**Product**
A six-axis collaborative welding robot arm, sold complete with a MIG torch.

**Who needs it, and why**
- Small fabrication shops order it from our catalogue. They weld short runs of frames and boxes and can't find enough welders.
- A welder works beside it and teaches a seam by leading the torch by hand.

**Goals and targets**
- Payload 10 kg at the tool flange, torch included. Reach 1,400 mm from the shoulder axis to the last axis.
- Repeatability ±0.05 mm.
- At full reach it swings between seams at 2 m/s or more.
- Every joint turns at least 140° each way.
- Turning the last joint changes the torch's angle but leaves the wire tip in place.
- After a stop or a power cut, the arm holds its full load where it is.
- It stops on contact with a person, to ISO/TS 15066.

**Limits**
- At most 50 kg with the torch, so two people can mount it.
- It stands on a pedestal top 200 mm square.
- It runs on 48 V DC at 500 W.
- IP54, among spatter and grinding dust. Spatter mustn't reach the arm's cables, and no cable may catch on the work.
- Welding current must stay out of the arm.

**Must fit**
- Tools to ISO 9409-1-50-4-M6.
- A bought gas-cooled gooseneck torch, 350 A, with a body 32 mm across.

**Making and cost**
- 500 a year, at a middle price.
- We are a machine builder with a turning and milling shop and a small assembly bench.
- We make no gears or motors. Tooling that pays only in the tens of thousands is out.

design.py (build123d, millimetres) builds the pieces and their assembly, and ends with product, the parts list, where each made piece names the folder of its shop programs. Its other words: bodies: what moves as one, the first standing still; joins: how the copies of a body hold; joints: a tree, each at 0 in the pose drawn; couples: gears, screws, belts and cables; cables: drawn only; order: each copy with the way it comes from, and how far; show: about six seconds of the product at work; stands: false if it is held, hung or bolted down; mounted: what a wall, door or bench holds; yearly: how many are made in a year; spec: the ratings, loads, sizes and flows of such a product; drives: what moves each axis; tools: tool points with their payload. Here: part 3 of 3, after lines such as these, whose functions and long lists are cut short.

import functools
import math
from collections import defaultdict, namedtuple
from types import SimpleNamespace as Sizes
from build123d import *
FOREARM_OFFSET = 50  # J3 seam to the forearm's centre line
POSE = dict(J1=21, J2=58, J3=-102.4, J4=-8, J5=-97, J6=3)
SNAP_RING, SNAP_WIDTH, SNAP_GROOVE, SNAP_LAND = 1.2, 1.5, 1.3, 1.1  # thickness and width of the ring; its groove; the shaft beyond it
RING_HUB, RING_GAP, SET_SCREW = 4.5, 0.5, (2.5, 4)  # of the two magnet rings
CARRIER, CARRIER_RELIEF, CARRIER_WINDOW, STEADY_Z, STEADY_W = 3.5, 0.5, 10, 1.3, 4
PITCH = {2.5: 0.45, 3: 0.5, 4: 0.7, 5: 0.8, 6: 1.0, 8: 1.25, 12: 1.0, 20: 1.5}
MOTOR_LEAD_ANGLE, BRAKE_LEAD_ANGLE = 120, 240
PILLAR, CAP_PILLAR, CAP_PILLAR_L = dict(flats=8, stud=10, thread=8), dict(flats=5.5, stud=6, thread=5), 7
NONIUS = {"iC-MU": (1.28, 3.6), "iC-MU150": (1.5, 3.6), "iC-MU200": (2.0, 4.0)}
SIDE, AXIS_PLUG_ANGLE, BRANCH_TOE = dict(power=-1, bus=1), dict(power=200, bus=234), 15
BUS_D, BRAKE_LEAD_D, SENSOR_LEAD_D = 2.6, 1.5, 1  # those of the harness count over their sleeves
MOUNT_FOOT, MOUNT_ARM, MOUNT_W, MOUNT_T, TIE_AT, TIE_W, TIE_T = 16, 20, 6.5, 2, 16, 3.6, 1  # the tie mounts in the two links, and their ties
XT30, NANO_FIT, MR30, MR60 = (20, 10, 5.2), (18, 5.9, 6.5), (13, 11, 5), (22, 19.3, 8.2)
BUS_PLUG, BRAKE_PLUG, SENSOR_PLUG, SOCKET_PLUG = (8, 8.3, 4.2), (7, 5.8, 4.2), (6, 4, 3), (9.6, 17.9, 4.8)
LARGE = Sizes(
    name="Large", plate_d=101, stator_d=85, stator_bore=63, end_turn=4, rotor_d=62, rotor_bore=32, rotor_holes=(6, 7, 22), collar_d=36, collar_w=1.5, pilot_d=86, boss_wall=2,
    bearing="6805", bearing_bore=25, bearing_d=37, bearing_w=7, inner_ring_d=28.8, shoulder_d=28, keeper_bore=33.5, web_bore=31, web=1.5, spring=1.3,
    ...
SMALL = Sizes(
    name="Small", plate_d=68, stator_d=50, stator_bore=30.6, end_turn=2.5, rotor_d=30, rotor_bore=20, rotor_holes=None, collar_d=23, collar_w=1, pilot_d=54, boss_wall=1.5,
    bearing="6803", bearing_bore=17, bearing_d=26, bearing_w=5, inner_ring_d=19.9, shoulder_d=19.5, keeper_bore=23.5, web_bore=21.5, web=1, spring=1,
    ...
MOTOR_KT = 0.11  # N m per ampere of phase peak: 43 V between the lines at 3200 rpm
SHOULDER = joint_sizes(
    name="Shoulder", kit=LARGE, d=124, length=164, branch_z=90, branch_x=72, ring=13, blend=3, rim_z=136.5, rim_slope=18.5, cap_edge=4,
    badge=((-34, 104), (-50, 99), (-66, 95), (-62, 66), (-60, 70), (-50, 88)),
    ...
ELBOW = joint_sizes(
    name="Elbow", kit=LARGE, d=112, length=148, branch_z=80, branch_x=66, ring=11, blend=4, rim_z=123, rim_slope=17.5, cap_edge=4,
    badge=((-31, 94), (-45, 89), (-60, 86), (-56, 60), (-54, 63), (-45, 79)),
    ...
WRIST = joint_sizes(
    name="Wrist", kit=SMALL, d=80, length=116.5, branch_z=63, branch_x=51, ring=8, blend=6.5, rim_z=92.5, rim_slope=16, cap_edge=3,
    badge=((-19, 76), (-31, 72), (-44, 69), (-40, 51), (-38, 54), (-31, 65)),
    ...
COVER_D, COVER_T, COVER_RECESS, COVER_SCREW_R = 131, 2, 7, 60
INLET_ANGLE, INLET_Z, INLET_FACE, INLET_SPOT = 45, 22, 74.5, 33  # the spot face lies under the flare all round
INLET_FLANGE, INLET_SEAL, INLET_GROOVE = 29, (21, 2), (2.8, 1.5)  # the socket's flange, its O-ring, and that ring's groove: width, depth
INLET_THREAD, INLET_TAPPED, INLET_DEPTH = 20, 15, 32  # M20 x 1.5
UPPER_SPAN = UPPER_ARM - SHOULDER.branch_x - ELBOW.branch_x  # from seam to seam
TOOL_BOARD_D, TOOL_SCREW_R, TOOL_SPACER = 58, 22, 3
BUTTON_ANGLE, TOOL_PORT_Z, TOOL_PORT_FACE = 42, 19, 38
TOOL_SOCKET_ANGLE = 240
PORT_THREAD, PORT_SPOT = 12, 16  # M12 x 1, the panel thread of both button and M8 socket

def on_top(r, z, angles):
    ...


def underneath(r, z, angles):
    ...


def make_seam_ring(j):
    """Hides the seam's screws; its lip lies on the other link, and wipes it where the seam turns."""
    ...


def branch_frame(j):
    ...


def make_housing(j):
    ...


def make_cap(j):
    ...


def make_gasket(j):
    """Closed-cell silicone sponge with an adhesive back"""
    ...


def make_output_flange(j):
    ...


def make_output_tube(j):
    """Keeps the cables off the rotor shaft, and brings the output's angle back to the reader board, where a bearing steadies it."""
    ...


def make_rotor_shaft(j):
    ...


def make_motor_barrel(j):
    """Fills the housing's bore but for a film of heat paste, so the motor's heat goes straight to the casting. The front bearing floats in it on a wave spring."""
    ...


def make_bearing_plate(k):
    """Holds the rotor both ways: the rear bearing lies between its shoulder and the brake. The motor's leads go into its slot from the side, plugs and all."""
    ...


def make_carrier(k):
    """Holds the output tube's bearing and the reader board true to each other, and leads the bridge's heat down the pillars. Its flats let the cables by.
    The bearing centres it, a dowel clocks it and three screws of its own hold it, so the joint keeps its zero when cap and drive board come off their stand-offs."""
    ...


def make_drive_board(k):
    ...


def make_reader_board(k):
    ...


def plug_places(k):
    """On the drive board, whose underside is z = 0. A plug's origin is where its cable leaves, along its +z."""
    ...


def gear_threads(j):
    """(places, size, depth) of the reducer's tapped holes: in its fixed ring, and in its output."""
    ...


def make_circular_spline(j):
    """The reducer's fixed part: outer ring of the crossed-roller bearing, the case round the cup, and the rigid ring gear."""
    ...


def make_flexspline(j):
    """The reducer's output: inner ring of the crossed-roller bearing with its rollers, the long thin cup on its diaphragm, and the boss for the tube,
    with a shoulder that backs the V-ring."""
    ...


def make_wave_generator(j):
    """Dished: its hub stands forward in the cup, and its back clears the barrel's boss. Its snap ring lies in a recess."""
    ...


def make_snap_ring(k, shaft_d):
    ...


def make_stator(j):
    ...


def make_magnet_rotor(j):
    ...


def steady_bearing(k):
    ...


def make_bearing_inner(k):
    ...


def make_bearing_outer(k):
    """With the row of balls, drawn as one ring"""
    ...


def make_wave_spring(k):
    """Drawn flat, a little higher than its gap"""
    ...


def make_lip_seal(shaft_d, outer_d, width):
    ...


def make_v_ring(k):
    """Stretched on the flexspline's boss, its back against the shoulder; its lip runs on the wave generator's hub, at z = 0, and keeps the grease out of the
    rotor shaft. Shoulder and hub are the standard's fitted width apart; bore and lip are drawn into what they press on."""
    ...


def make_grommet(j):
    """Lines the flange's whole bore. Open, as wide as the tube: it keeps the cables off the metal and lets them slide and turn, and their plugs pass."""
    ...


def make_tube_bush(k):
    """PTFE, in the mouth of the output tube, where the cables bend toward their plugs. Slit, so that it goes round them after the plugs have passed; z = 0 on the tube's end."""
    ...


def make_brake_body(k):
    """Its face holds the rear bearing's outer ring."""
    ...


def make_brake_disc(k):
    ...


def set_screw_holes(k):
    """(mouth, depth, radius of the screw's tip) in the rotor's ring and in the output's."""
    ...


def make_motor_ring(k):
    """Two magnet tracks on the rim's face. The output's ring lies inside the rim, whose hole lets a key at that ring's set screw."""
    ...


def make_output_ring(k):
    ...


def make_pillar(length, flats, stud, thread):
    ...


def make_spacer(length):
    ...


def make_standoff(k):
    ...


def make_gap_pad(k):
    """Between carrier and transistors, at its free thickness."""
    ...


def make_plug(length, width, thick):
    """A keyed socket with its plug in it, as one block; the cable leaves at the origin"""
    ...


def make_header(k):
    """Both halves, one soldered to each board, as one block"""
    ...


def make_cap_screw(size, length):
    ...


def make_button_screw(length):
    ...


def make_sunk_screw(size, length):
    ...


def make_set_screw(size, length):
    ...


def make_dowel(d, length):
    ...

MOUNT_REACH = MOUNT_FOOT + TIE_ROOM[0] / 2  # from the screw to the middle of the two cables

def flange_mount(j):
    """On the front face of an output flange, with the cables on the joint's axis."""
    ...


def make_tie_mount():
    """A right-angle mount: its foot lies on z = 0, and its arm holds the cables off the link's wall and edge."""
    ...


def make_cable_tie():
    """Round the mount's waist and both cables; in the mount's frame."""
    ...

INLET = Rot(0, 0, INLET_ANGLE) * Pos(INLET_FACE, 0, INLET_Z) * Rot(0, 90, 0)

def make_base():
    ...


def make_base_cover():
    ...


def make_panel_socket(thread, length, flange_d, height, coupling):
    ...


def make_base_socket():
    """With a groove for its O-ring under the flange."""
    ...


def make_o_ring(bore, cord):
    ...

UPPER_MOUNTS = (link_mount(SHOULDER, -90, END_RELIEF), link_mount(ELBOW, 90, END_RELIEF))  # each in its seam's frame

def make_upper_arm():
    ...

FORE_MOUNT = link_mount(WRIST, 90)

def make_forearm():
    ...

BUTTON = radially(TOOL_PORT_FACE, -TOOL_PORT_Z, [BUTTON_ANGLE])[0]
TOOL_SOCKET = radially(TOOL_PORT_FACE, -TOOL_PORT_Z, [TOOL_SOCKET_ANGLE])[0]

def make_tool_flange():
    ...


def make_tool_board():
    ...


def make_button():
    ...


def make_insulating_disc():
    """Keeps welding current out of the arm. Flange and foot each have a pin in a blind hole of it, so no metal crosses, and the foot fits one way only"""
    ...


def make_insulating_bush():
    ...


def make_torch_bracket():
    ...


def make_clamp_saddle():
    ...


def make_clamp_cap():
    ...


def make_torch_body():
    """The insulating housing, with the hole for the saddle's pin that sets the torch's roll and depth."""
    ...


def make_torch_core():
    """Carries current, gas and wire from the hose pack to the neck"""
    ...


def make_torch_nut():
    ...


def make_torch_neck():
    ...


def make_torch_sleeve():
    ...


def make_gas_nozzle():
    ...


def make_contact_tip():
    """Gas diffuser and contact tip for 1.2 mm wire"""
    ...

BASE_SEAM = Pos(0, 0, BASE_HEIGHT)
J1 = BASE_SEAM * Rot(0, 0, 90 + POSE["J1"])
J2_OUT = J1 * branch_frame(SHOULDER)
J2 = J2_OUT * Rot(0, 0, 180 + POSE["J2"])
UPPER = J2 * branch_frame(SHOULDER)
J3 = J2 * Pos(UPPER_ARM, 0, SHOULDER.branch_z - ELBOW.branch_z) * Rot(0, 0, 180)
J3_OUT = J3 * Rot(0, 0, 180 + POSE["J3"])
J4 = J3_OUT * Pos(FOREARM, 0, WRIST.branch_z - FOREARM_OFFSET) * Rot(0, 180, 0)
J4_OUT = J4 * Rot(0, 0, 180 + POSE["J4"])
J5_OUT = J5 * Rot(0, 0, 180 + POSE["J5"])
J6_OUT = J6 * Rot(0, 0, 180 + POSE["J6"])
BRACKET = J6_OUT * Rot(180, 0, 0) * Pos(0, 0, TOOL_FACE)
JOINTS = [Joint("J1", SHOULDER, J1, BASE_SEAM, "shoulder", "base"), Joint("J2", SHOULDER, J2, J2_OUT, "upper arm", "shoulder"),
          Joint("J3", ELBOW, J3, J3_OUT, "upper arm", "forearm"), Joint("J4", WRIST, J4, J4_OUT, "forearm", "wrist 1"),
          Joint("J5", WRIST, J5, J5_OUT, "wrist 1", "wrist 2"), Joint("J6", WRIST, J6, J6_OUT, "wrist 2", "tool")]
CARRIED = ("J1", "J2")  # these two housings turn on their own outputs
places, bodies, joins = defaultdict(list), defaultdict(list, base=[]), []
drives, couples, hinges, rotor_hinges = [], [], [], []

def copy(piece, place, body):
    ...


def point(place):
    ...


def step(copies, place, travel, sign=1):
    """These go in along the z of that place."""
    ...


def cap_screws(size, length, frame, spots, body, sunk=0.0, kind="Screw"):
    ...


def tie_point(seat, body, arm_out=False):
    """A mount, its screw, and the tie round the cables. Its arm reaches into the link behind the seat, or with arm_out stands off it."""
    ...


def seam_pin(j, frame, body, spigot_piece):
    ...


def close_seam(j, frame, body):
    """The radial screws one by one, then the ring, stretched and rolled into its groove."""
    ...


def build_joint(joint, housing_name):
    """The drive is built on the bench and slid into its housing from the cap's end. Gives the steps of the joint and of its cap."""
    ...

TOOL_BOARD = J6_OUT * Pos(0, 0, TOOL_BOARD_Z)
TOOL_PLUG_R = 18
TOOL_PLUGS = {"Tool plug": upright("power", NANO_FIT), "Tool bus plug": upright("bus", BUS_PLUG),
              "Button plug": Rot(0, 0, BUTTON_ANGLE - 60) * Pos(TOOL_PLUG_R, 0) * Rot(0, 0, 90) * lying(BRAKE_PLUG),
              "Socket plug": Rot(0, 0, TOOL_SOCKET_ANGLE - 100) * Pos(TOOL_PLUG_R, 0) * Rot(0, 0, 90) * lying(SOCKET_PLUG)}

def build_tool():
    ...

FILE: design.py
def build_arm():
    """From the base out."""
    base, cover = copy("Base", Location(), "base"), copy("Base cover", Pos(0, 0, COVER_RECESS - COVER_T), "base")
    socket, seal = copy("Base socket", INLET, "base"), copy("Base socket seal", INLET * Pos(0, 0, INLET_GROOVE[1] / 2), "base")
    foot = [{"put": [base]}, {"group": "inlet", "steps": [{"put": [socket]}, step(seal, INLET, 20, -1)]}, step("@inlet", INLET, 30), step(cover, BASE_SEAM, 15, -1),
            cap_screws(4, 10, Location(), underneath(COVER_SCREW_R, COVER_RECESS - COVER_T, (0, 90, 180, 270)), "base")]
    built = [build_joint(joint, "Tool wrist housing" if joint.name == "J6" else f"{joint.size.name} housing") for joint in JOINTS]
    tool_flange, torch = build_tool()
    upper_arm, forearm = copy("Upper arm", UPPER, "upper arm"), copy("Forearm", J3_OUT, "forearm")
    elbow_branch, wrist_branch = J3 * branch_frame(ELBOW), J4 * branch_frame(WRIST)
    return [
        {"group": "foot", "steps": foot}, {"put": ["@foot"]},
        built[0][0], step("@J1", J1, 30), *close_seam(SHOULDER, BASE_SEAM, "base"),
        built[1][0], step("@J2", J2, 30), *close_seam(SHOULDER, J2_OUT, "shoulder"),
        {"group": "upper tube", "steps": [{"put": [upper_arm]}, seam_pin(SHOULDER, UPPER, "upper arm", upper_arm), seam_pin(ELBOW, elbow_branch, "upper arm", upper_arm),
                                          *tie_point(UPPER * UPPER_MOUNTS[0], "upper arm"), *tie_point(elbow_branch * UPPER_MOUNTS[1], "upper arm")]},
        step("@upper tube", UPPER, 30), *close_seam(SHOULDER, UPPER, "upper arm"),
        built[2][0], step("@J3", UPPER, 30), *close_seam(ELBOW, elbow_branch, "upper arm"),
        *tie_point(J3_OUT * flange_mount(ELBOW), "forearm", arm_out=True), step(forearm, J3_OUT, 45, -1), *close_seam(ELBOW, J3_OUT, "forearm"),
        seam_pin(WRIST, wrist_branch, "forearm", forearm), *tie_point(wrist_branch * FORE_MOUNT, "forearm"),
        built[3][0], step("@J4", wrist_branch, 20, -1), *close_seam(WRIST, wrist_branch, "forearm"),
        built[4][0], step("@J5", J4_OUT, 20, -1), *close_seam(WRIST, J4_OUT, "wrist 1"),
        built[5][0], step("@J6", J5_OUT, 20, -1), *close_seam(WRIST, J5_OUT, "wrist 2"),
        tool_flange, step("@tool flange", J6_OUT, 20, -1), *close_seam(WRIST, J6_OUT, "tool"),
        *[closing_step for _, closing in built for closing_step in closing], *torch]


order = build_arm()


def copies(piece, shape):
    return [place * shape for place in places[piece]]


if __name__ == "__main__":
    wrist_housing = make_housing(WRIST)
    assembly = Compound(children=[
        *copies("Base", make_base()),  # Base
        *copies("Base cover", make_base_cover()),  # Base cover
        *copies("Base socket", make_base_socket()),  # Base socket
        *copies("Base socket seal", make_o_ring(*INLET_SEAL)),  # Base socket seal
        *copies("Upper arm", make_upper_arm()),  # Upper arm
        *copies("Forearm", make_forearm()),  # Forearm
        *copies("Shoulder housing", make_housing(SHOULDER)),  # Shoulder housing
        *copies("Elbow housing", make_housing(ELBOW)),  # Elbow housing
        *copies("Wrist housing", wrist_housing),  # Wrist housing
        *copies("Tool wrist housing", wrist_housing),  # Tool wrist housing
        *copies("Shoulder seam ring", make_seam_ring(SHOULDER)),  # Shoulder seam ring
        *copies("Elbow seam ring", make_seam_ring(ELBOW)),  # Elbow seam ring
        *copies("Wrist seam ring", make_seam_ring(WRIST)),  # Wrist seam ring
        *copies("Shoulder cap", make_cap(SHOULDER)),  # Shoulder cap
        *copies("Elbow cap", make_cap(ELBOW)),  # Elbow cap
        *copies("Wrist cap", make_cap(WRIST)),  # Wrist cap
        *copies("Shoulder cap gasket", make_gasket(SHOULDER)),  # Shoulder cap gasket
        *copies("Elbow cap gasket", make_gasket(ELBOW)),  # Elbow cap gasket
        *copies("Wrist cap gasket", make_gasket(WRIST)),  # Wrist cap gasket
        *copies("Shoulder output flange", make_output_flange(SHOULDER)),  # Shoulder output flange
        *copies("Elbow output flange", make_output_flange(ELBOW)),  # Elbow output flange
        *copies("Wrist output flange", make_output_flange(WRIST)),  # Wrist output flange
        *copies("Shoulder output tube", make_output_tube(SHOULDER)),  # Shoulder output tube
        *copies("Elbow output tube", make_output_tube(ELBOW)),  # Elbow output tube
        *copies("Wrist output tube", make_output_tube(WRIST)),  # Wrist output tube
        *copies("Shoulder rotor shaft", make_rotor_shaft(SHOULDER)),  # Shoulder rotor shaft
        *copies("Elbow rotor shaft", make_rotor_shaft(ELBOW)),  # Elbow rotor shaft
        *copies("Wrist rotor shaft", make_rotor_shaft(WRIST)),  # Wrist rotor shaft
        *copies("Shoulder motor barrel", make_motor_barrel(SHOULDER)),  # Shoulder motor barrel
        *copies("Elbow motor barrel", make_motor_barrel(ELBOW)),  # Elbow motor barrel
        *copies("Wrist motor barrel", make_motor_barrel(WRIST)),  # Wrist motor barrel
        *copies("Shoulder circular spline", make_circular_spline(SHOULDER)),  # Shoulder circular spline
        *copies("Elbow circular spline", make_circular_spline(ELBOW)),  # Elbow circular spline
        *copies("Wrist circular spline", make_circular_spline(WRIST)),  # Wrist circular spline
        *copies("Shoulder flexspline", make_flexspline(SHOULDER)),  # Shoulder flexspline
        *copies("Elbow flexspline", make_flexspline(ELBOW)),  # Elbow flexspline
        *copies("Wrist flexspline", make_flexspline(WRIST)),  # Wrist flexspline
        *copies("Shoulder wave generator", make_wave_generator(SHOULDER)),  # Shoulder wave generator
        *copies("Elbow wave generator", make_wave_generator(ELBOW)),  # Elbow wave generator
        *copies("Wrist wave generator", make_wave_generator(WRIST)),  # Wrist wave generator
        *copies("Shoulder stator", make_stator(SHOULDER)),  # Shoulder stator
        *copies("Elbow stator", make_stator(ELBOW)),  # Elbow stator
        *copies("Wrist stator", make_stator(WRIST)),  # Wrist stator
        *copies("Shoulder magnet rotor", make_magnet_rotor(SHOULDER)),  # Shoulder magnet rotor
        *copies("Elbow magnet rotor", make_magnet_rotor(ELBOW)),  # Elbow magnet rotor
        *copies("Wrist magnet rotor", make_magnet_rotor(WRIST)),  # Wrist magnet rotor
        *copies("Shoulder cable grommet", make_grommet(SHOULDER)),  # Shoulder cable grommet
        *copies("Elbow cable grommet", make_grommet(ELBOW)),  # Elbow cable grommet
        *copies("Wrist cable grommet", make_grommet(WRIST)),  # Wrist cable grommet

        *copies("Shoulder output seal", make_lip_seal(*SHOULDER.seal)),  # Shoulder output seal
        *copies("Elbow output seal", make_lip_seal(*ELBOW.seal)),  # Elbow output seal
        *copies("Wrist output seal", make_lip_seal(*WRIST.seal)),  # Wrist output seal
        *copies("Large bearing plate", make_bearing_plate(LARGE)),  # Large bearing plate
        *copies("Small bearing plate", make_bearing_plate(SMALL)),  # Small bearing plate
        *copies("Large carrier", make_carrier(LARGE)),  # Large carrier
        *copies("Small carrier", make_carrier(SMALL)),  # Small carrier
        *copies("Large drive board", make_drive_board(LARGE)),  # Large drive board
        *copies("Small drive board", make_drive_board(SMALL)),  # Small drive board
        *copies("Large reader board", make_reader_board(LARGE)),  # Large reader board
        *copies("Small reader board", make_reader_board(SMALL)),  # Small reader board
        *copies("Large bearing inner", make_bearing_inner(LARGE)),  # Large bearing inner
        *copies("Small bearing inner", make_bearing_inner(SMALL)),  # Small bearing inner
        *copies("Large bearing outer", make_bearing_outer(LARGE)),  # Large bearing outer
        *copies("Small bearing outer", make_bearing_outer(SMALL)),  # Small bearing outer
        *copies("Large steady bearing inner", make_bearing_inner(steady_bearing(LARGE))),  # Large steady bearing inner
        *copies("Small steady bearing inner", make_bearing_inner(steady_bearing(SMALL))),  # Small steady bearing inner
        *copies("Large steady bearing outer", make_bearing_outer(steady_bearing(LARGE))),  # Large steady bearing outer
        *copies("Small steady bearing outer", make_bearing_outer(steady_bearing(SMALL))),  # Small steady bearing outer
        *copies("Large nose snap ring", make_snap_ring(LARGE, LARGE.nose_d)),  # Large nose snap ring
        *copies("Small nose snap ring", make_snap_ring(SMALL, SMALL.nose_d)),  # Small nose snap ring
        *copies("Large bearing snap ring", make_snap_ring(LARGE, LARGE.bearing_bore)),  # Large bearing snap ring
        *copies("Small bearing snap ring", make_snap_ring(SMALL, SMALL.bearing_bore)),  # Small bearing snap ring
        *copies("Large wave spring", make_wave_spring(LARGE)),  # Large wave spring
        *copies("Small wave spring", make_wave_spring(SMALL)),  # Small wave spring
        *copies("Large shaft seal", make_lip_seal(*LARGE.seal)),  # Large shaft seal
        *copies("Small shaft seal", make_lip_seal(*SMALL.seal)),  # Small shaft seal
        *copies("Large brake body", make_brake_body(LARGE)),  # Large brake body
        *copies("Elbow brake body", make_brake_body(LARGE)),  # Elbow brake body
        *copies("Small brake body", make_brake_body(SMALL)),  # Small brake body
        *copies("Large brake disc", make_brake_disc(LARGE)),  # Large brake disc
        *copies("Elbow brake disc", make_brake_disc(LARGE)),  # Elbow brake disc
        *copies("Small brake disc", make_brake_disc(SMALL)),  # Small brake disc
        *copies("Large motor encoder ring", make_motor_ring(LARGE)),  # Large motor encoder ring
        *copies("Small motor encoder ring", make_motor_ring(SMALL)),  # Small motor encoder ring
        *copies("Large output encoder ring", make_output_ring(LARGE)),  # Large output encoder ring
        *copies("Small output encoder ring", make_output_ring(SMALL)),  # Small output encoder ring
        *copies("Large pillar", make_pillar(LARGE.pillar, **PILLAR)),  # Large pillar
        *copies("Small pillar", make_pillar(SMALL.pillar, **PILLAR)),  # Small pillar
        *copies("Large stand-off", make_standoff(LARGE)),  # Large stand-off
        *copies("Small stand-off", make_standoff(SMALL)),  # Small stand-off
        *copies("Cap pillar", make_pillar(CAP_PILLAR_L, **CAP_PILLAR)),  # Cap pillar
        *copies("Large tube bush", make_tube_bush(LARGE)),  # Large tube bush
        *copies("Small tube bush", make_tube_bush(SMALL)),  # Small tube bush
        *copies("Tie mount", make_tie_mount()),  # Tie mount
        *copies("Cable tie", make_cable_tie()),  # Cable tie
        *copies("Large gap pad", make_gap_pad(LARGE)),  # Large gap pad
        *copies("Small gap pad", make_gap_pad(SMALL)),  # Small gap pad
        *copies("Large V-ring", make_v_ring(LARGE)),  # Large V-ring
        *copies("Small V-ring", make_v_ring(SMALL)),  # Small V-ring
        *copies("Large header", make_header(LARGE)),  # Large header
        *copies("Small header", make_header(SMALL)),  # Small header
        *copies("Large power plug", make_plug(*LARGE.power_plug)),  # Large power plug
        *copies("Small power plug", make_plug(*SMALL.power_plug)),  # Small power plug
        *copies("Bus plug", make_plug(*BUS_PLUG)),  # Bus plug
        *copies("Large motor plug", make_plug(*MR60)),  # Large motor plug
        *copies("Motor plug", make_plug(*MR30)),  # Motor plug
        *copies("Sensor plug", make_plug(*SENSOR_PLUG)),  # Sensor plug
        *copies("Brake plug", make_plug(*BRAKE_PLUG)),  # Brake plug
        *copies("Tool flange", make_tool_flange()),  # Tool flange
        *copies("Tool board", make_tool_board()),  # Tool board
        *copies("Tool plug", make_plug(*NANO_FIT)),  # Tool plug
        *copies("Tool bus plug", make_plug(*BUS_PLUG)),  # Tool bus plug
        *copies("Button plug", make_plug(*BRAKE_PLUG)),  # Button plug
        *copies("Socket plug", make_plug(*SOCKET_PLUG)),  # Socket plug
        *copies("Tool spacer", make_spacer(TOOL_SPACER)),  # Tool spacer
        *copies("Free-drive button", make_button()),  # Free-drive button
        *copies("Tool socket", make_panel_socket(PORT_THREAD, 10, 14, 6, 8)),  # Tool socket
        *copies("Insulating disc", make_insulating_disc()),  # Insulating disc
        *copies("Insulating bush", make_insulating_bush()),  # Insulating bush
        *copies("Torch bracket", make_torch_bracket()),  # Torch bracket
        *copies("Clamp saddle", make_clamp_saddle()),  # Clamp saddle
        *copies("Clamp cap", make_clamp_cap()),  # Clamp cap
        *copies("Torch body", make_torch_body()),  # Torch body
        *copies("Torch core", make_torch_core()),  # Torch core
        *copies("Torch nut", make_torch_nut()),  # Torch nut
        *copies("Torch neck", make_torch_neck()),  # Torch neck
        *copies("Torch sleeve", make_torch_sleeve()),  # Torch sleeve
        *copies("Contact tip", make_contact_tip()),  # Contact tip
        *copies("Gas nozzle", make_gas_nozzle()),  # Gas nozzle
        *copies("Dowel 3x8", make_dowel(3, 8)),  # Dowel 3x8
        *copies("Dowel 4x10", make_dowel(4, 10)),  # Dowel 4x10
        *copies("Dowel 4x35", make_dowel(4, 35)),  # Dowel 4x35
        *copies("Dowel 4x40", make_dowel(4, 40)),  # Dowel 4x40
        *copies("Dowel 5x12", make_dowel(5, 12)),  # Dowel 5x12
        *copies("Dowel 6x10", make_dowel(6, 10)),  # Dowel 6x10
        *copies("Set screw M2.5x4", make_set_screw(*SET_SCREW)),  # Set screw M2.5x4
        *copies("Screw M2.5x5", make_cap_screw(2.5, 5)),  # Screw M2.5x5
        *copies("Screw M2.5x12", make_cap_screw(2.5, 12)),  # Screw M2.5x12
        *copies("Screw M3x10", make_cap_screw(3, 10)),  # Screw M3x10
        *copies("Screw M3x16", make_cap_screw(3, 16)),  # Screw M3x16
        *copies("Screw M3x35", make_cap_screw(3, 35)),  # Screw M3x35
        *copies("Screw M4x10", make_cap_screw(4, 10)),  # Screw M4x10
        *copies("Screw M4x12", make_cap_screw(4, 12)),  # Screw M4x12
        *copies("Screw M4x16", make_cap_screw(4, 16)),  # Screw M4x16
        *copies("Screw M4x45", make_cap_screw(4, 45)),  # Screw M4x45
        *copies("Screw M4x50", make_cap_screw(4, 50)),  # Screw M4x50
        *copies("Screw M5x12", make_cap_screw(5, 12)),  # Screw M5x12
        *copies("Screw M5x16", make_cap_screw(5, 16)),  # Screw M5x16
        *copies("Screw M6x20", make_cap_screw(6, 20)),  # Screw M6x20
        *copies("Screw M6x25", make_cap_screw(6, 25)),  # Screw M6x25
        *copies("Screw M8x25", make_cap_screw(8, 25)),  # Screw M8x25
        *copies("Button screw M3x6", make_button_screw(6)),  # Button screw M3x6
        *copies("Button screw M3x8", make_button_screw(8)),  # Button screw M3x8
        *copies("Sunk screw M3x10", make_sunk_screw(3, 10)),  # Sunk screw M3x10
        *copies("Sunk screw M4x12", make_sunk_screw(4, 12)),  # Sunk screw M4x12
        *copies("Sunk screw M5x12", make_sunk_screw(5, 12)),  # Sunk screw M5x12
    ])

# ================================================================ cables
def dressed(corners, radius):
    """Points and directions along (body, place) corners, each corner bent to that radius."""
    spots = [(body, place.position) for body, place in corners]
    run = [(spots[0][0], spots[0][1], (spots[1][1] - spots[0][1]).normalized())]
    for (_, a), (body, b), (_, c) in zip(spots, spots[1:], spots[2:]):
        before, after = (b - a).normalized(), (c - b).normalized()
        turn = math.radians(before.get_angle(after))
        if turn < 0.3:
            run.append((body, b, (before + after).normalized()))
            continue
        leg, middle = radius * math.tan(turn / 2), b + (after - before).normalized() * radius * (1 / math.cos(turn / 2) - 1)
        run += [(body, b - before * leg, before), (body, middle, (before + after).normalized()), (body, b + after * leg, after)]
    run.append((spots[-1][0], spots[-1][1], (spots[-1][1] - spots[-2][1]).normalized()))
    kept = [spot for spot, following in zip(run, run[1:]) if (spot[1] - following[1]).length > 1.5 or spot is run[0]] + run[-1:]
    kept = [spot for n, spot in enumerate(kept) if n != 1 or (spot[1] - kept[0][1]).length > 1.5]
    return [[body, [round(v, 2) for v in at], [round(v, 4) for v in along]] for body, at, along in kept]


def cable(d, finish, corners):
    return {"d": d, "finish": finish, "through": dressed(corners, 3.15 * d)}


def cable_d(j, kind):
    """Of the cable that runs through that joint's axis."""
    return j.power_d if kind == "power" else BUS_D


def through_axis(joint, kind):
    """From the drive board down the output tube. The two cables lie straight at mid-travel, and wind by the joint's angle from there."""
    j, k = joint.size, joint.size.kit
    plug = Pos(0, 0, j.board_z) * plug_places(k)[f"axis_{kind}"]
    twist = -POSE[joint.name] if joint.name in CARRIED else POSE[joint.name]
    lane = lambda share, z: joint.frame * Rot(0, 0, twist * share) * Pos(0, -SIDE[kind] * k.lane, z)
    helix = [(joint.housed if share < 0.5 else joint.driven, lane(share, j.encoder_z + (j.gear_z - j.encoder_z) * share)) for share in (0, 0.25, 0.5, 0.75, 1)]
    return [(joint.housed, joint.frame * plug), (joint.housed, lane(0, plug.position.Z)), *helix, (joint.driven, lane(1, j.face_z - 2))]


def through_branch(joint, kind, d, mount=None):
    """From the drive board round the motor barrel's edge into the branch: on its axis, or through the tie of the link's mount."""
    j, k = joint.size, joint.size.kit
    plug, x, y = Pos(0, 0, j.board_z) * plug_places(k)[f"branch_{kind}"], j.bore / 2 + d / 2 + 0.6, SIDE[kind] * k.lane
    low_y, ends = y, [x + 3.3 * d]
    if mount:
        tie = (branch_frame(j) * mount * Pos(MOUNT_REACH, 0, -TIE_AT)).position
        low_y, ends = tie.Y + SIDE[kind] * LARGE.lane, [tie.X, tie.X + 10]
    corners = [plug, plug * Pos(0, 0, 2.5 * d), Pos(x, y, j.brake_z + 2), *[Pos(end, low_y, j.branch_z) for end in (x, *ends)]]
    return [(joint.housed, joint.frame * corner) for corner in corners]


def harness(kind, finish):
    j1, j2, j3, j4, j5, j6 = JOINTS
    (shoulder, elbow, wrist), y = (cable_d(j, kind) for j in (SHOULDER, ELBOW, WRIST)), SIDE[kind] * LARGE.lane
    inlet = [("base", spot) for spot in (*(on_top(y, INLET_Z + z, [INLET_ANGLE - 90])[0] for z in (30, 0)), INLET * Pos(0, -y, -40), INLET * Pos(0, -y, -12))]
    upper = [("upper arm", UPPER * Pos(2 * y, UPPER_MOUNTS[0].position.Y + MOUNT_REACH + 3, UPPER_SPAN / 2))]  # the two change sides on the way
    fore = [("forearm", J3_OUT * Pos(x, y, z)) for x, z in ((0, -ELBOW.ring / 2 - MOUNT_T - TIE_AT), (0, -FOREARM_OFFSET), (40, -FOREARM_OFFSET))]
    tool = [("tool", TOOL_BOARD * TOOL_PLUGS["Tool plug" if kind == "power" else "Tool bus plug"] * Pos(0, 0, z)) for z in (4, 0)]
    return [cable(shoulder, finish, through_axis(j1, kind) + inlet),
            cable(shoulder, finish, through_branch(j1, kind, shoulder) + through_axis(j2, kind)[::-1]),
            cable(shoulder, finish, through_branch(j2, kind, shoulder, UPPER_MOUNTS[0]) + upper + through_branch(j3, kind, shoulder, UPPER_MOUNTS[1])[::-1]),
            cable(elbow, finish, through_axis(j3, kind) + fore + through_branch(j4, kind, elbow, FORE_MOUNT)[::-1]),
            cable(wrist, finish, through_axis(j4, kind) + through_branch(j5, kind, wrist)[::-1]),
            cable(wrist, finish, through_axis(j5, kind) + through_branch(j6, kind, wrist)[::-1]),
            cable(wrist, finish, through_axis(j6, kind) + tool)]


def motor_and_brake_leads(joint):
    """Phases and thermistor leave the winding by the plate's slot, and swing out to their plugs, which stand free above the housing's rim."""
    j, k = joint.size, joint.size.kit
    plugs = {name: Pos(0, 0, j.board_z) * place for name, place in plug_places(k).items()}
    rising = lambda plug, across, knee_z, straight: [*(Rot(0, 0, MOTOR_LEAD_ANGLE) * Pos(k.lead_r, across, z) for z in (j.stator_z + j.stator_l, knee_z)),
                                                     plugs[plug] * Pos(0, 0, straight), plugs[plug]]
    coil = [*(on_top(r, j.brake_z + 8, [BRAKE_LEAD_ANGLE])[0] for r in (k.brake_d / 2, k.plug_r)), plugs["brake"]]
    leads = ((k.phase_d, "orange rubber", rising("motor", -SENSOR_LEAD_D, j.plate_z + 1, 4)), (BRAKE_LEAD_D, "blue rubber", coil),
             (SENSOR_LEAD_D, "white rubber", rising("sensor", k.phase_d / 2, j.brake_z + 1.5, k.motor_plug[0] - SENSOR_PLUG[0])))
    return [cable(d, finish, [(joint.housed, joint.frame * spot) for spot in spots]) for d, finish, spots in leads]


def tool_leads():
    """Each bows round the room to its plug."""
    leads = ((BUTTON * Pos(0, 0, -12), BUTTON_ANGLE, "Button plug", 1.5), (TOOL_SOCKET * Pos(0, 0, -10), TOOL_SOCKET_ANGLE, "Socket plug", 2.5))
    return [cable(d, "grey rubber", [("tool", J6_OUT * end), ("tool", J6_OUT * on_top(TOOL_PLUG_R + 2, -TOOL_PORT_Z, [angle])[0]),
                                     *[("tool", TOOL_BOARD * TOOL_PLUGS[plug] * Pos(0, 0, z)) for z in (3.3 * d, 0)]]) for end, angle, plug, d in leads]


# ================================================================ pieces
WHITE, ORANGE, SILVER = "#f2f2f0 paint", "#c4401f plastic", "aluminium"
CAST, WROUGHT = "aluminium A356", "aluminium 6061-T6"  # the castings are heat-treated to T6
FLANGE_STEEL, FLANGE_ALLOY = ("steel C45", "blackened steel"), ("aluminium 7075-T6", SILVER)  # the flanges that J2 has to lift are light, and hard-anodised for their seals
PAYLOAD = 10


def made(name, material, finish, folder=None, **more):
    return {name: {"folder": folder or name.lower().replace(" ", "_"), "material": material, "finish": finish, **more}}


def bought(name, label, material, finish, grams, **more):
    return {name: {"bought": label, "material": material, "finish": finish, "grams": grams, **more}}


def thread(male, d, place, start, end):
    return {"male": male, "d": d, "pitch": PITCH[d], "from": point(place * Pos(0, 0, start)), "to": point(place * Pos(0, 0, end))}


def pillar_piece(name, material, length, grams, kind):
    return bought(name, f"hex pillar M3x{length}+{kind['stud']}, {kind['flats']} across flats", material, material, grams,
                  threads=[thread(True, 3, Location(), 0, -kind["stud"]), thread(False, 3, Location(), length, length - kind["thread"])])


def joint_pieces(j):
    n, k = j.name, j.kit
    fixed, output = ([thread(False, size, spot, 0, -depth) for spots, size, depth in table for spot in spots] for table in gear_threads(j))
    reducer = f"strain wave reducer size {j.gear}, {j.ratio}:1, long-cup high-torque set in a flangeless case {j.gear_d}x{j.gear_l:.0f}, hollow, with crossed-roller bearing {j.race_d} mm"
    motor = f"frameless motor {k.stator_d}x{j.stator_l} 48 V {j.motor_nm} Nm, {MOTOR_KT} Nm/A, with thermistor"
    brake = f"spring-applied brake {k.brake_d} mm 48 V {j.brake_nm} Nm"
    return {**made(f"{n} housing", CAST, WHITE), **made(f"{n} cap", "PC-ABS", ORANGE), **made(f"{n} cap gasket", "foam", ORANGE),
            **made(f"{n} seam ring", "rubber NBR", ORANGE), **made(f"{n} output flange", *(FLANGE_ALLOY if j.flange_alloy else FLANGE_STEEL)),
            **made(f"{n} output tube", "stainless steel 304", "stainless steel"), **made(f"{n} rotor shaft", "alloy steel 42CrMo4", "steel"),
            **made(f"{n} motor barrel", WROUGHT, SILVER),
            **bought(f"{n} circular spline", reducer, "steel", "steel", j.gear_g[0], threads=fixed), **bought(f"{n} flexspline", reducer, "steel", "blackened steel", j.gear_g[1], threads=output),
            **bought(f"{n} wave generator", reducer, "steel", "steel", j.gear_g[2]),
            **bought(f"{n} stator", motor, "steel", "copper", j.motor_g[0]), **bought(f"{n} magnet rotor", motor, "steel", "dark grey paint", j.motor_g[1]),
            **bought(f"{j.brake} brake body", brake, "steel", "zinc steel", k.brake_g), **bought(f"{j.brake} brake disc", brake, "steel", "dark grey paint", k.brake_g // 8),
            **bought(f"{n} cable grommet", f"open cable grommet {j.flange_bore}x{k.tube_bore}", "rubber NBR", "black rubber",
                     round((j.flange_bore ** 2 - k.tube_bore ** 2) * (j.gear_z + j.ring / 2) / 1000)),
            **bought(f"{n} output seal", "radial shaft seal {}x{}x{}".format(*j.seal), "rubber NBR", "black rubber", j.seal[0] // 6)}


def kit_pieces(k):
    n, steady = k.name, f"ball bearing {k.steady}-ZZ {k.steady_bore}x{k.steady_d}x{STEADY_W}"
    ring = lambda name, d, grams, hole, track: bought(
        f"{n} {name} encoder ring", f"two-track nonius magnet ring {d} mm on hub, {track[1]} pole pairs, poles {NONIUS[track[0]][0]} mm wide, for {track[0]}",
        "aluminium", "black plastic", grams, threads=[thread(False, SET_SCREW[0], hole[0], 0, -hole[1])])
    snap_ring = lambda name, d: bought(f"{n} {name} snap ring", f"snap ring for shaft {d}, {SNAP_RING} thick", "spring steel", "blackened steel", round(d / 22, 1), flexible=True)
    return {**made(f"{n} bearing plate", WROUGHT, SILVER), **made(f"{n} carrier", WROUGHT, SILVER), **made(f"{n} drive board", "FR4", "green"), **made(f"{n} reader board", "FR4", "green"),
            f"{n} bearing inner": {"bought": f"BEARING {k.bearing}"}, f"{n} bearing outer": {"bought": f"BEARING {k.bearing}"},
            **bought(f"{n} steady bearing inner", steady, "steel", "steel", k.steady_bore // 10), **bought(f"{n} steady bearing outer", steady, "steel", "steel", k.steady_d // 7),
            **bought(f"{n} wave spring", f"wave washer for bearing {k.bearing}", "spring steel", "steel", 1, flexible=True),
            **snap_ring("nose", k.nose_d), **snap_ring("bearing", k.bearing_bore),
            **bought(f"{n} shaft seal", "radial shaft seal {}x{}x{}".format(*k.seal), "rubber NBR", "black rubber", 2),
            **ring("motor", k.encoder_d, k.encoder_d - 12, set_screw_holes(k)[0], k.tracks[0]), **ring("output", k.output_ring_d, k.output_ring_d // 4, set_screw_holes(k)[1], k.tracks[1]),
            **pillar_piece(f"{n} pillar", "aluminium", k.pillar, round(k.pillar / 7, 1), PILLAR), f"{n} stand-off": {"bought": f"STANDOFF M3x{CARRIER + k.board_gap:g}"},
            **bought(f"{n} tube bush", f"slit flanged cable bush for a {k.tube_bore} mm bore", "PTFE", "white plastic", round(k.tube_bore / 35, 1)),
            **bought(f"{n} V-ring", f"V-ring VA-{k.v_ring[0]}", "rubber NBR", "black rubber", 1),
            **bought(f"{n} gap pad", "thermal gap pad {}x{}x{}, 3 W/mK".format(*k.gap_pad), "silicone", "grey rubber", 1),
            **bought(f"{n} header", f"board-to-board connector 2x4, 1.27 mm, {CARRIER + k.board_gap} mm high", "brass", "black plastic", 0.3)}


TORCH_NAME = "robot MIG torch 350 A, gas-cooled, gooseneck, insulated housing"
PLUGS = {"Large power plug": ("XT30PW 15 A, 30 A peak", "yellow", 2.5), "Small power plug": ("Nano-Fit, 2 pins, 8 A", "black", 1), "Tool plug": ("Nano-Fit, 2 pins, 8 A, upright", "black", 1),
         "Large motor plug": ("MR60 30 A, 60 A peak", "yellow", 8), "Motor plug": ("MR30 15 A, 30 A peak", "yellow", 2.5), "Sensor plug": ("JST SH 2 pins", "white", 0.2),
         "Bus plug": ("JST GH 4 pins 1 A", "white", 0.4), "Tool bus plug": ("JST GH 4 pins 1 A, upright", "white", 0.4), "Brake plug": ("JST GH 2 pins 1 A, upright", "white", 0.3),
         "Button plug": ("JST GH 2 pins 1 A", "white", 0.3), "Socket plug": ("JST PH 8 pins 2 A", "white", 1)}
# Screws are of class 12.9 (10.9 if countersunk or button-headed) and go in with threadlocker; those of the caps have a nylon patch instead, which spares the PC-ABS.
# The faces between housing, reducer, barrel and output flange, the seams' spigots and the base cover are closed with flange sealant, not drawn
STANDARDS = {"Screw": "ISO4762", "Button screw": "ISO7380", "Set screw": "ISO4026", "Dowel": "ISO2338"}
pieces = {
    **made("Base", CAST, WHITE), **made("Base cover", "galvanised steel DX51D", "zinc steel"), **made("Upper arm", CAST, WHITE), **made("Forearm", CAST, WHITE),
    **joint_pieces(SHOULDER), **joint_pieces(ELBOW), **joint_pieces(WRIST), **kit_pieces(LARGE), **kit_pieces(SMALL),
    **made("Tool wrist housing", CAST, "#c4401f paint", "wrist_housing"),
    **made("Tool flange", WROUGHT, SILVER), **made("Tool board", "FR4", "green"), **made("Torch bracket", CAST, "#e4e4e4 paint"),
    **made("Insulating disc", "phenolic laminate", "#a89880 plastic"), **bought("Insulating bush", "insulating collar bush for M6, glass epoxy", "FR4", "#a89880 plastic", 0.7),
    **made("Clamp saddle", WROUGHT, "#e4e4e4 paint"), **made("Clamp cap", WROUGHT, "#e4e4e4 paint"),
    **bought("Base socket", "circular panel connector M20, 8 pins, 48 V 25 A, IP67", "brass", "chrome", 45, threads=[thread(True, INLET_THREAD, Location(), 0, -12)]),
    "Base socket seal": {"bought": "ORING {}x{}".format(*INLET_SEAL)}, **pillar_piece("Cap pillar", "brass", CAP_PILLAR_L, 1.5, CAP_PILLAR),
    **bought("Tie mount", "right-angle cable tie mount for an M3 screw", "PA6", "white plastic", 0.5), **bought("Cable tie", f"cable tie {TIE_W} mm", "PA6", "black plastic", 0.2),
    **bought("Tool socket", "circular panel connector M8, 8 pins, 24 V 1.5 A, panel thread M12x1", "brass", "chrome", 8, threads=[thread(True, PORT_THREAD, Location(), 0, -10)]),
    **bought("Free-drive button", "flush push button 12 mm, IP65", "stainless steel", "chrome", 8, threads=[thread(True, PORT_THREAD, Location(), 0, -12)]),
    **{name: piece for plug, (label, colour, grams) in PLUGS.items() for name, piece in bought(plug, f"connector pair {label}", "brass", f"{colour} plastic", grams).items()},
    **bought("Tool spacer", f"spacer 3.2x6x{TOOL_SPACER}", "brass", "brass", 0.5),
    **bought("Torch body", TORCH_NAME, "PA6-GF30", "black plastic", 80), **bought("Torch core", TORCH_NAME, "brass", "brass", 290), **bought("Torch nut", TORCH_NAME, "PA6-GF30", "black plastic", 70),
    **bought("Torch neck", TORCH_NAME, "copper", "black plastic", 380), **bought("Torch sleeve", TORCH_NAME, "brass", "#e0e0e0 paint", 110),
    **bought("Contact tip", TORCH_NAME, "copper", "copper", 18), **bought("Gas nozzle", TORCH_NAME, "copper", "#e0e0e0 paint", 45),
    **{name: piece for size, length, _ in (SHOULDER.seam_screw, ELBOW.seam_screw, WRIST.seam_screw)
       for name, piece in bought(f"Sunk screw M{size}x{length}", f"countersunk socket screw DIN 7991 M{size}x{length}", "steel", "blackened steel", round(size * size * length / 140, 1),
                                 threads=[thread(True, size, Location(), -size / 2, -length)]).items()},
    **{name: {"bought": f"{STANDARDS[kind]} {size}"} for name in places for kind, _, size in [name.rpartition(" ")] if kind in STANDARDS}}

WELD = [((-2, -63, 14.5, -2, -22.5, 124.5), 1.2, False), ((-3, -70, 5.5, -17.5, -22.5, 126), 0.4, False),  # over the seam, and down to it
        ((-12.5, -69, 5.5, -11, -23.5, 136.5), 0.5, True), ((-22, -70, 7.5, -4, -23, 148), 0.5, True), ((-31.5, -73, 12.5, 3, -22, 158.5), 0.5, True),  # the long side
        ((-12, -45, -20.5, -38, 5, 51.5), 0.8, False), ((-8.5, -29, -30, -31.5, 6.5, 48.5), 0.6, True),  # round the corner, and the short side
        ((-2.5, -27, -12, -11.5, 9.5, 43), 0.3, False), ((45, -10, 0, 20, 0, -25), 0.8, False), ((0, 0, 0, 0, 0, 0), 0.6, False)]  # up, to the nozzle cleaner, and home

product = {
    "name": "Collaborative welding arm, six axes, 10 kg, 1400 mm",
    "yearly": 500,
    "pieces": pieces,
    "bodies": dict(bodies),
    "joins": joins,
    "joints": hinges + rotor_hinges,
    "couples": couples,
    "drives": drives,
    "tools": [{"on": "Tool flange-1", "at": point(BRACKET), "payload_kg": PAYLOAD}],  # at the flange; in use, bracket and torch are 2 kg of it
    # Supply: two rails of 48 V DC and the CAN bus from the control box (not drawn), by the base socket, whose shell earths the base. The box holds
    #   the rails' fuses, the brake resistor, and the two-channel stop button, whose contactors open both rails.
    # Motor rail, 10 A running and 25 A peak, fused at 15 A: red pair from board to board, 1.3 mm2 (19 A) as far as J3 and 1.0 mm2 (16 A) in the forearm,
    #   with XT30 plugs. Each wrist board has a 7 A fuse at its inlet, and behind it 0.5 mm2 (10 A) and Nano-Fit outlets (8 A); the tool board has a 2 A fuse.
    # Stop rail, 0.4 A running and 1 A peak, fused at 1 A: a core of the grey bus cable (CAN pair and stop rail; JST GH plugs). It alone feeds the brake
    #   coils and, by step-down converters, gate drivers (12 V), encoders (5 V) and logic (3.3 V). No diode leads to it from the bridges, so opening it takes
    #   the torque off and closes all brakes, whatever the firmware or a sinking joint does. With this rail alone the box frees one brake at a time, on a
    #   button that is held, so that the arm is moved by hand without drive power.
    # Return: the motor rail's minus, which the contactors don't open, is the only ground from board to board. The bus cable has no ground core, so no
    #   motor current can take it; if the minus breaks, the boards beyond lose their supply and their brakes close.
    # Each cable is fine-stranded PTFE cores in an abrasion sleeve of its own, which keeps the motor rail apart from stop rail and CAN. They run in a PTFE bush
    #   and a grommet at the two ends of each output tube, and are tied beside the boards (those ties not drawn; simplified) and on mounts at both ends of
    #   upper arm and forearm. Each joint's twist spreads over 160 mm or more (115 in J6), and shears a core's skin by under 2 %. Their upstream plugs pass
    #   tubes and grommets, and are plugged last, under the caps.
    # Bus: every node has a crystal, a transceiver that bears 60 V on its bus pins, and a 54 V TVS array at each socket; the tool board ends it with 120 ohms.
    # Motor: six-MOSFET bridge on its joint's drive board, cooled through gap pad and carrier; a shunt with a two-way amplifier in each leg; orange lead;
    #   30 A peak and MR60 plugs in J1 to J3, 8 A and MR30 in J4 to J6. Thermistors at the bridge and in the winding (white lead, JST SH plug).
    #   Hybrid capacitors bear 9 A of ripple (3 A in a wrist), and a suppressor diode clips the rail.
    # Brake: 48 V coil, held at half duty, blue lead, JST GH plug. Two MOSFETs in series switch it, one from the controller and one from a watchdog;
    #   the coil's voltage is read back, and a suppressor diode lets it drop fast.
    # Encoders: two absolute nonius rings (rotor and output) under the reader board's two chips, whose pole width is their ring's (see "tracks");
    #   SPI through the board-to-board header.
    # Tool board: 24 V 1.5 A, fused at 2.5 A, and the I/O lines to the M8 socket (JST PH plug), and the free-drive button's input (JST GH plug), by grey leads.
    # The torch takes current, gas and wire from the welder's own hose pack, which plugs into its rear end and is no part of the arm. Its housing and the
    #   disc under the bracket each insulate it from the arm.
    "cables": [*harness("power", "red rubber"), *harness("bus", "grey rubber"), *[lead for joint in JOINTS for lead in motor_and_brake_leads(joint)], *tool_leads()],
    "order": order,
    "show": [{"move": dict(zip(POSE, angles)), "seconds": seconds, "steady": steady} for angles, seconds, steady in WELD],
    "stands": False,
    "mounted": ["Base-1"],
    "spec": {"grams": 42000, "volts": 48, "watts": 500, "ip": 54},
}
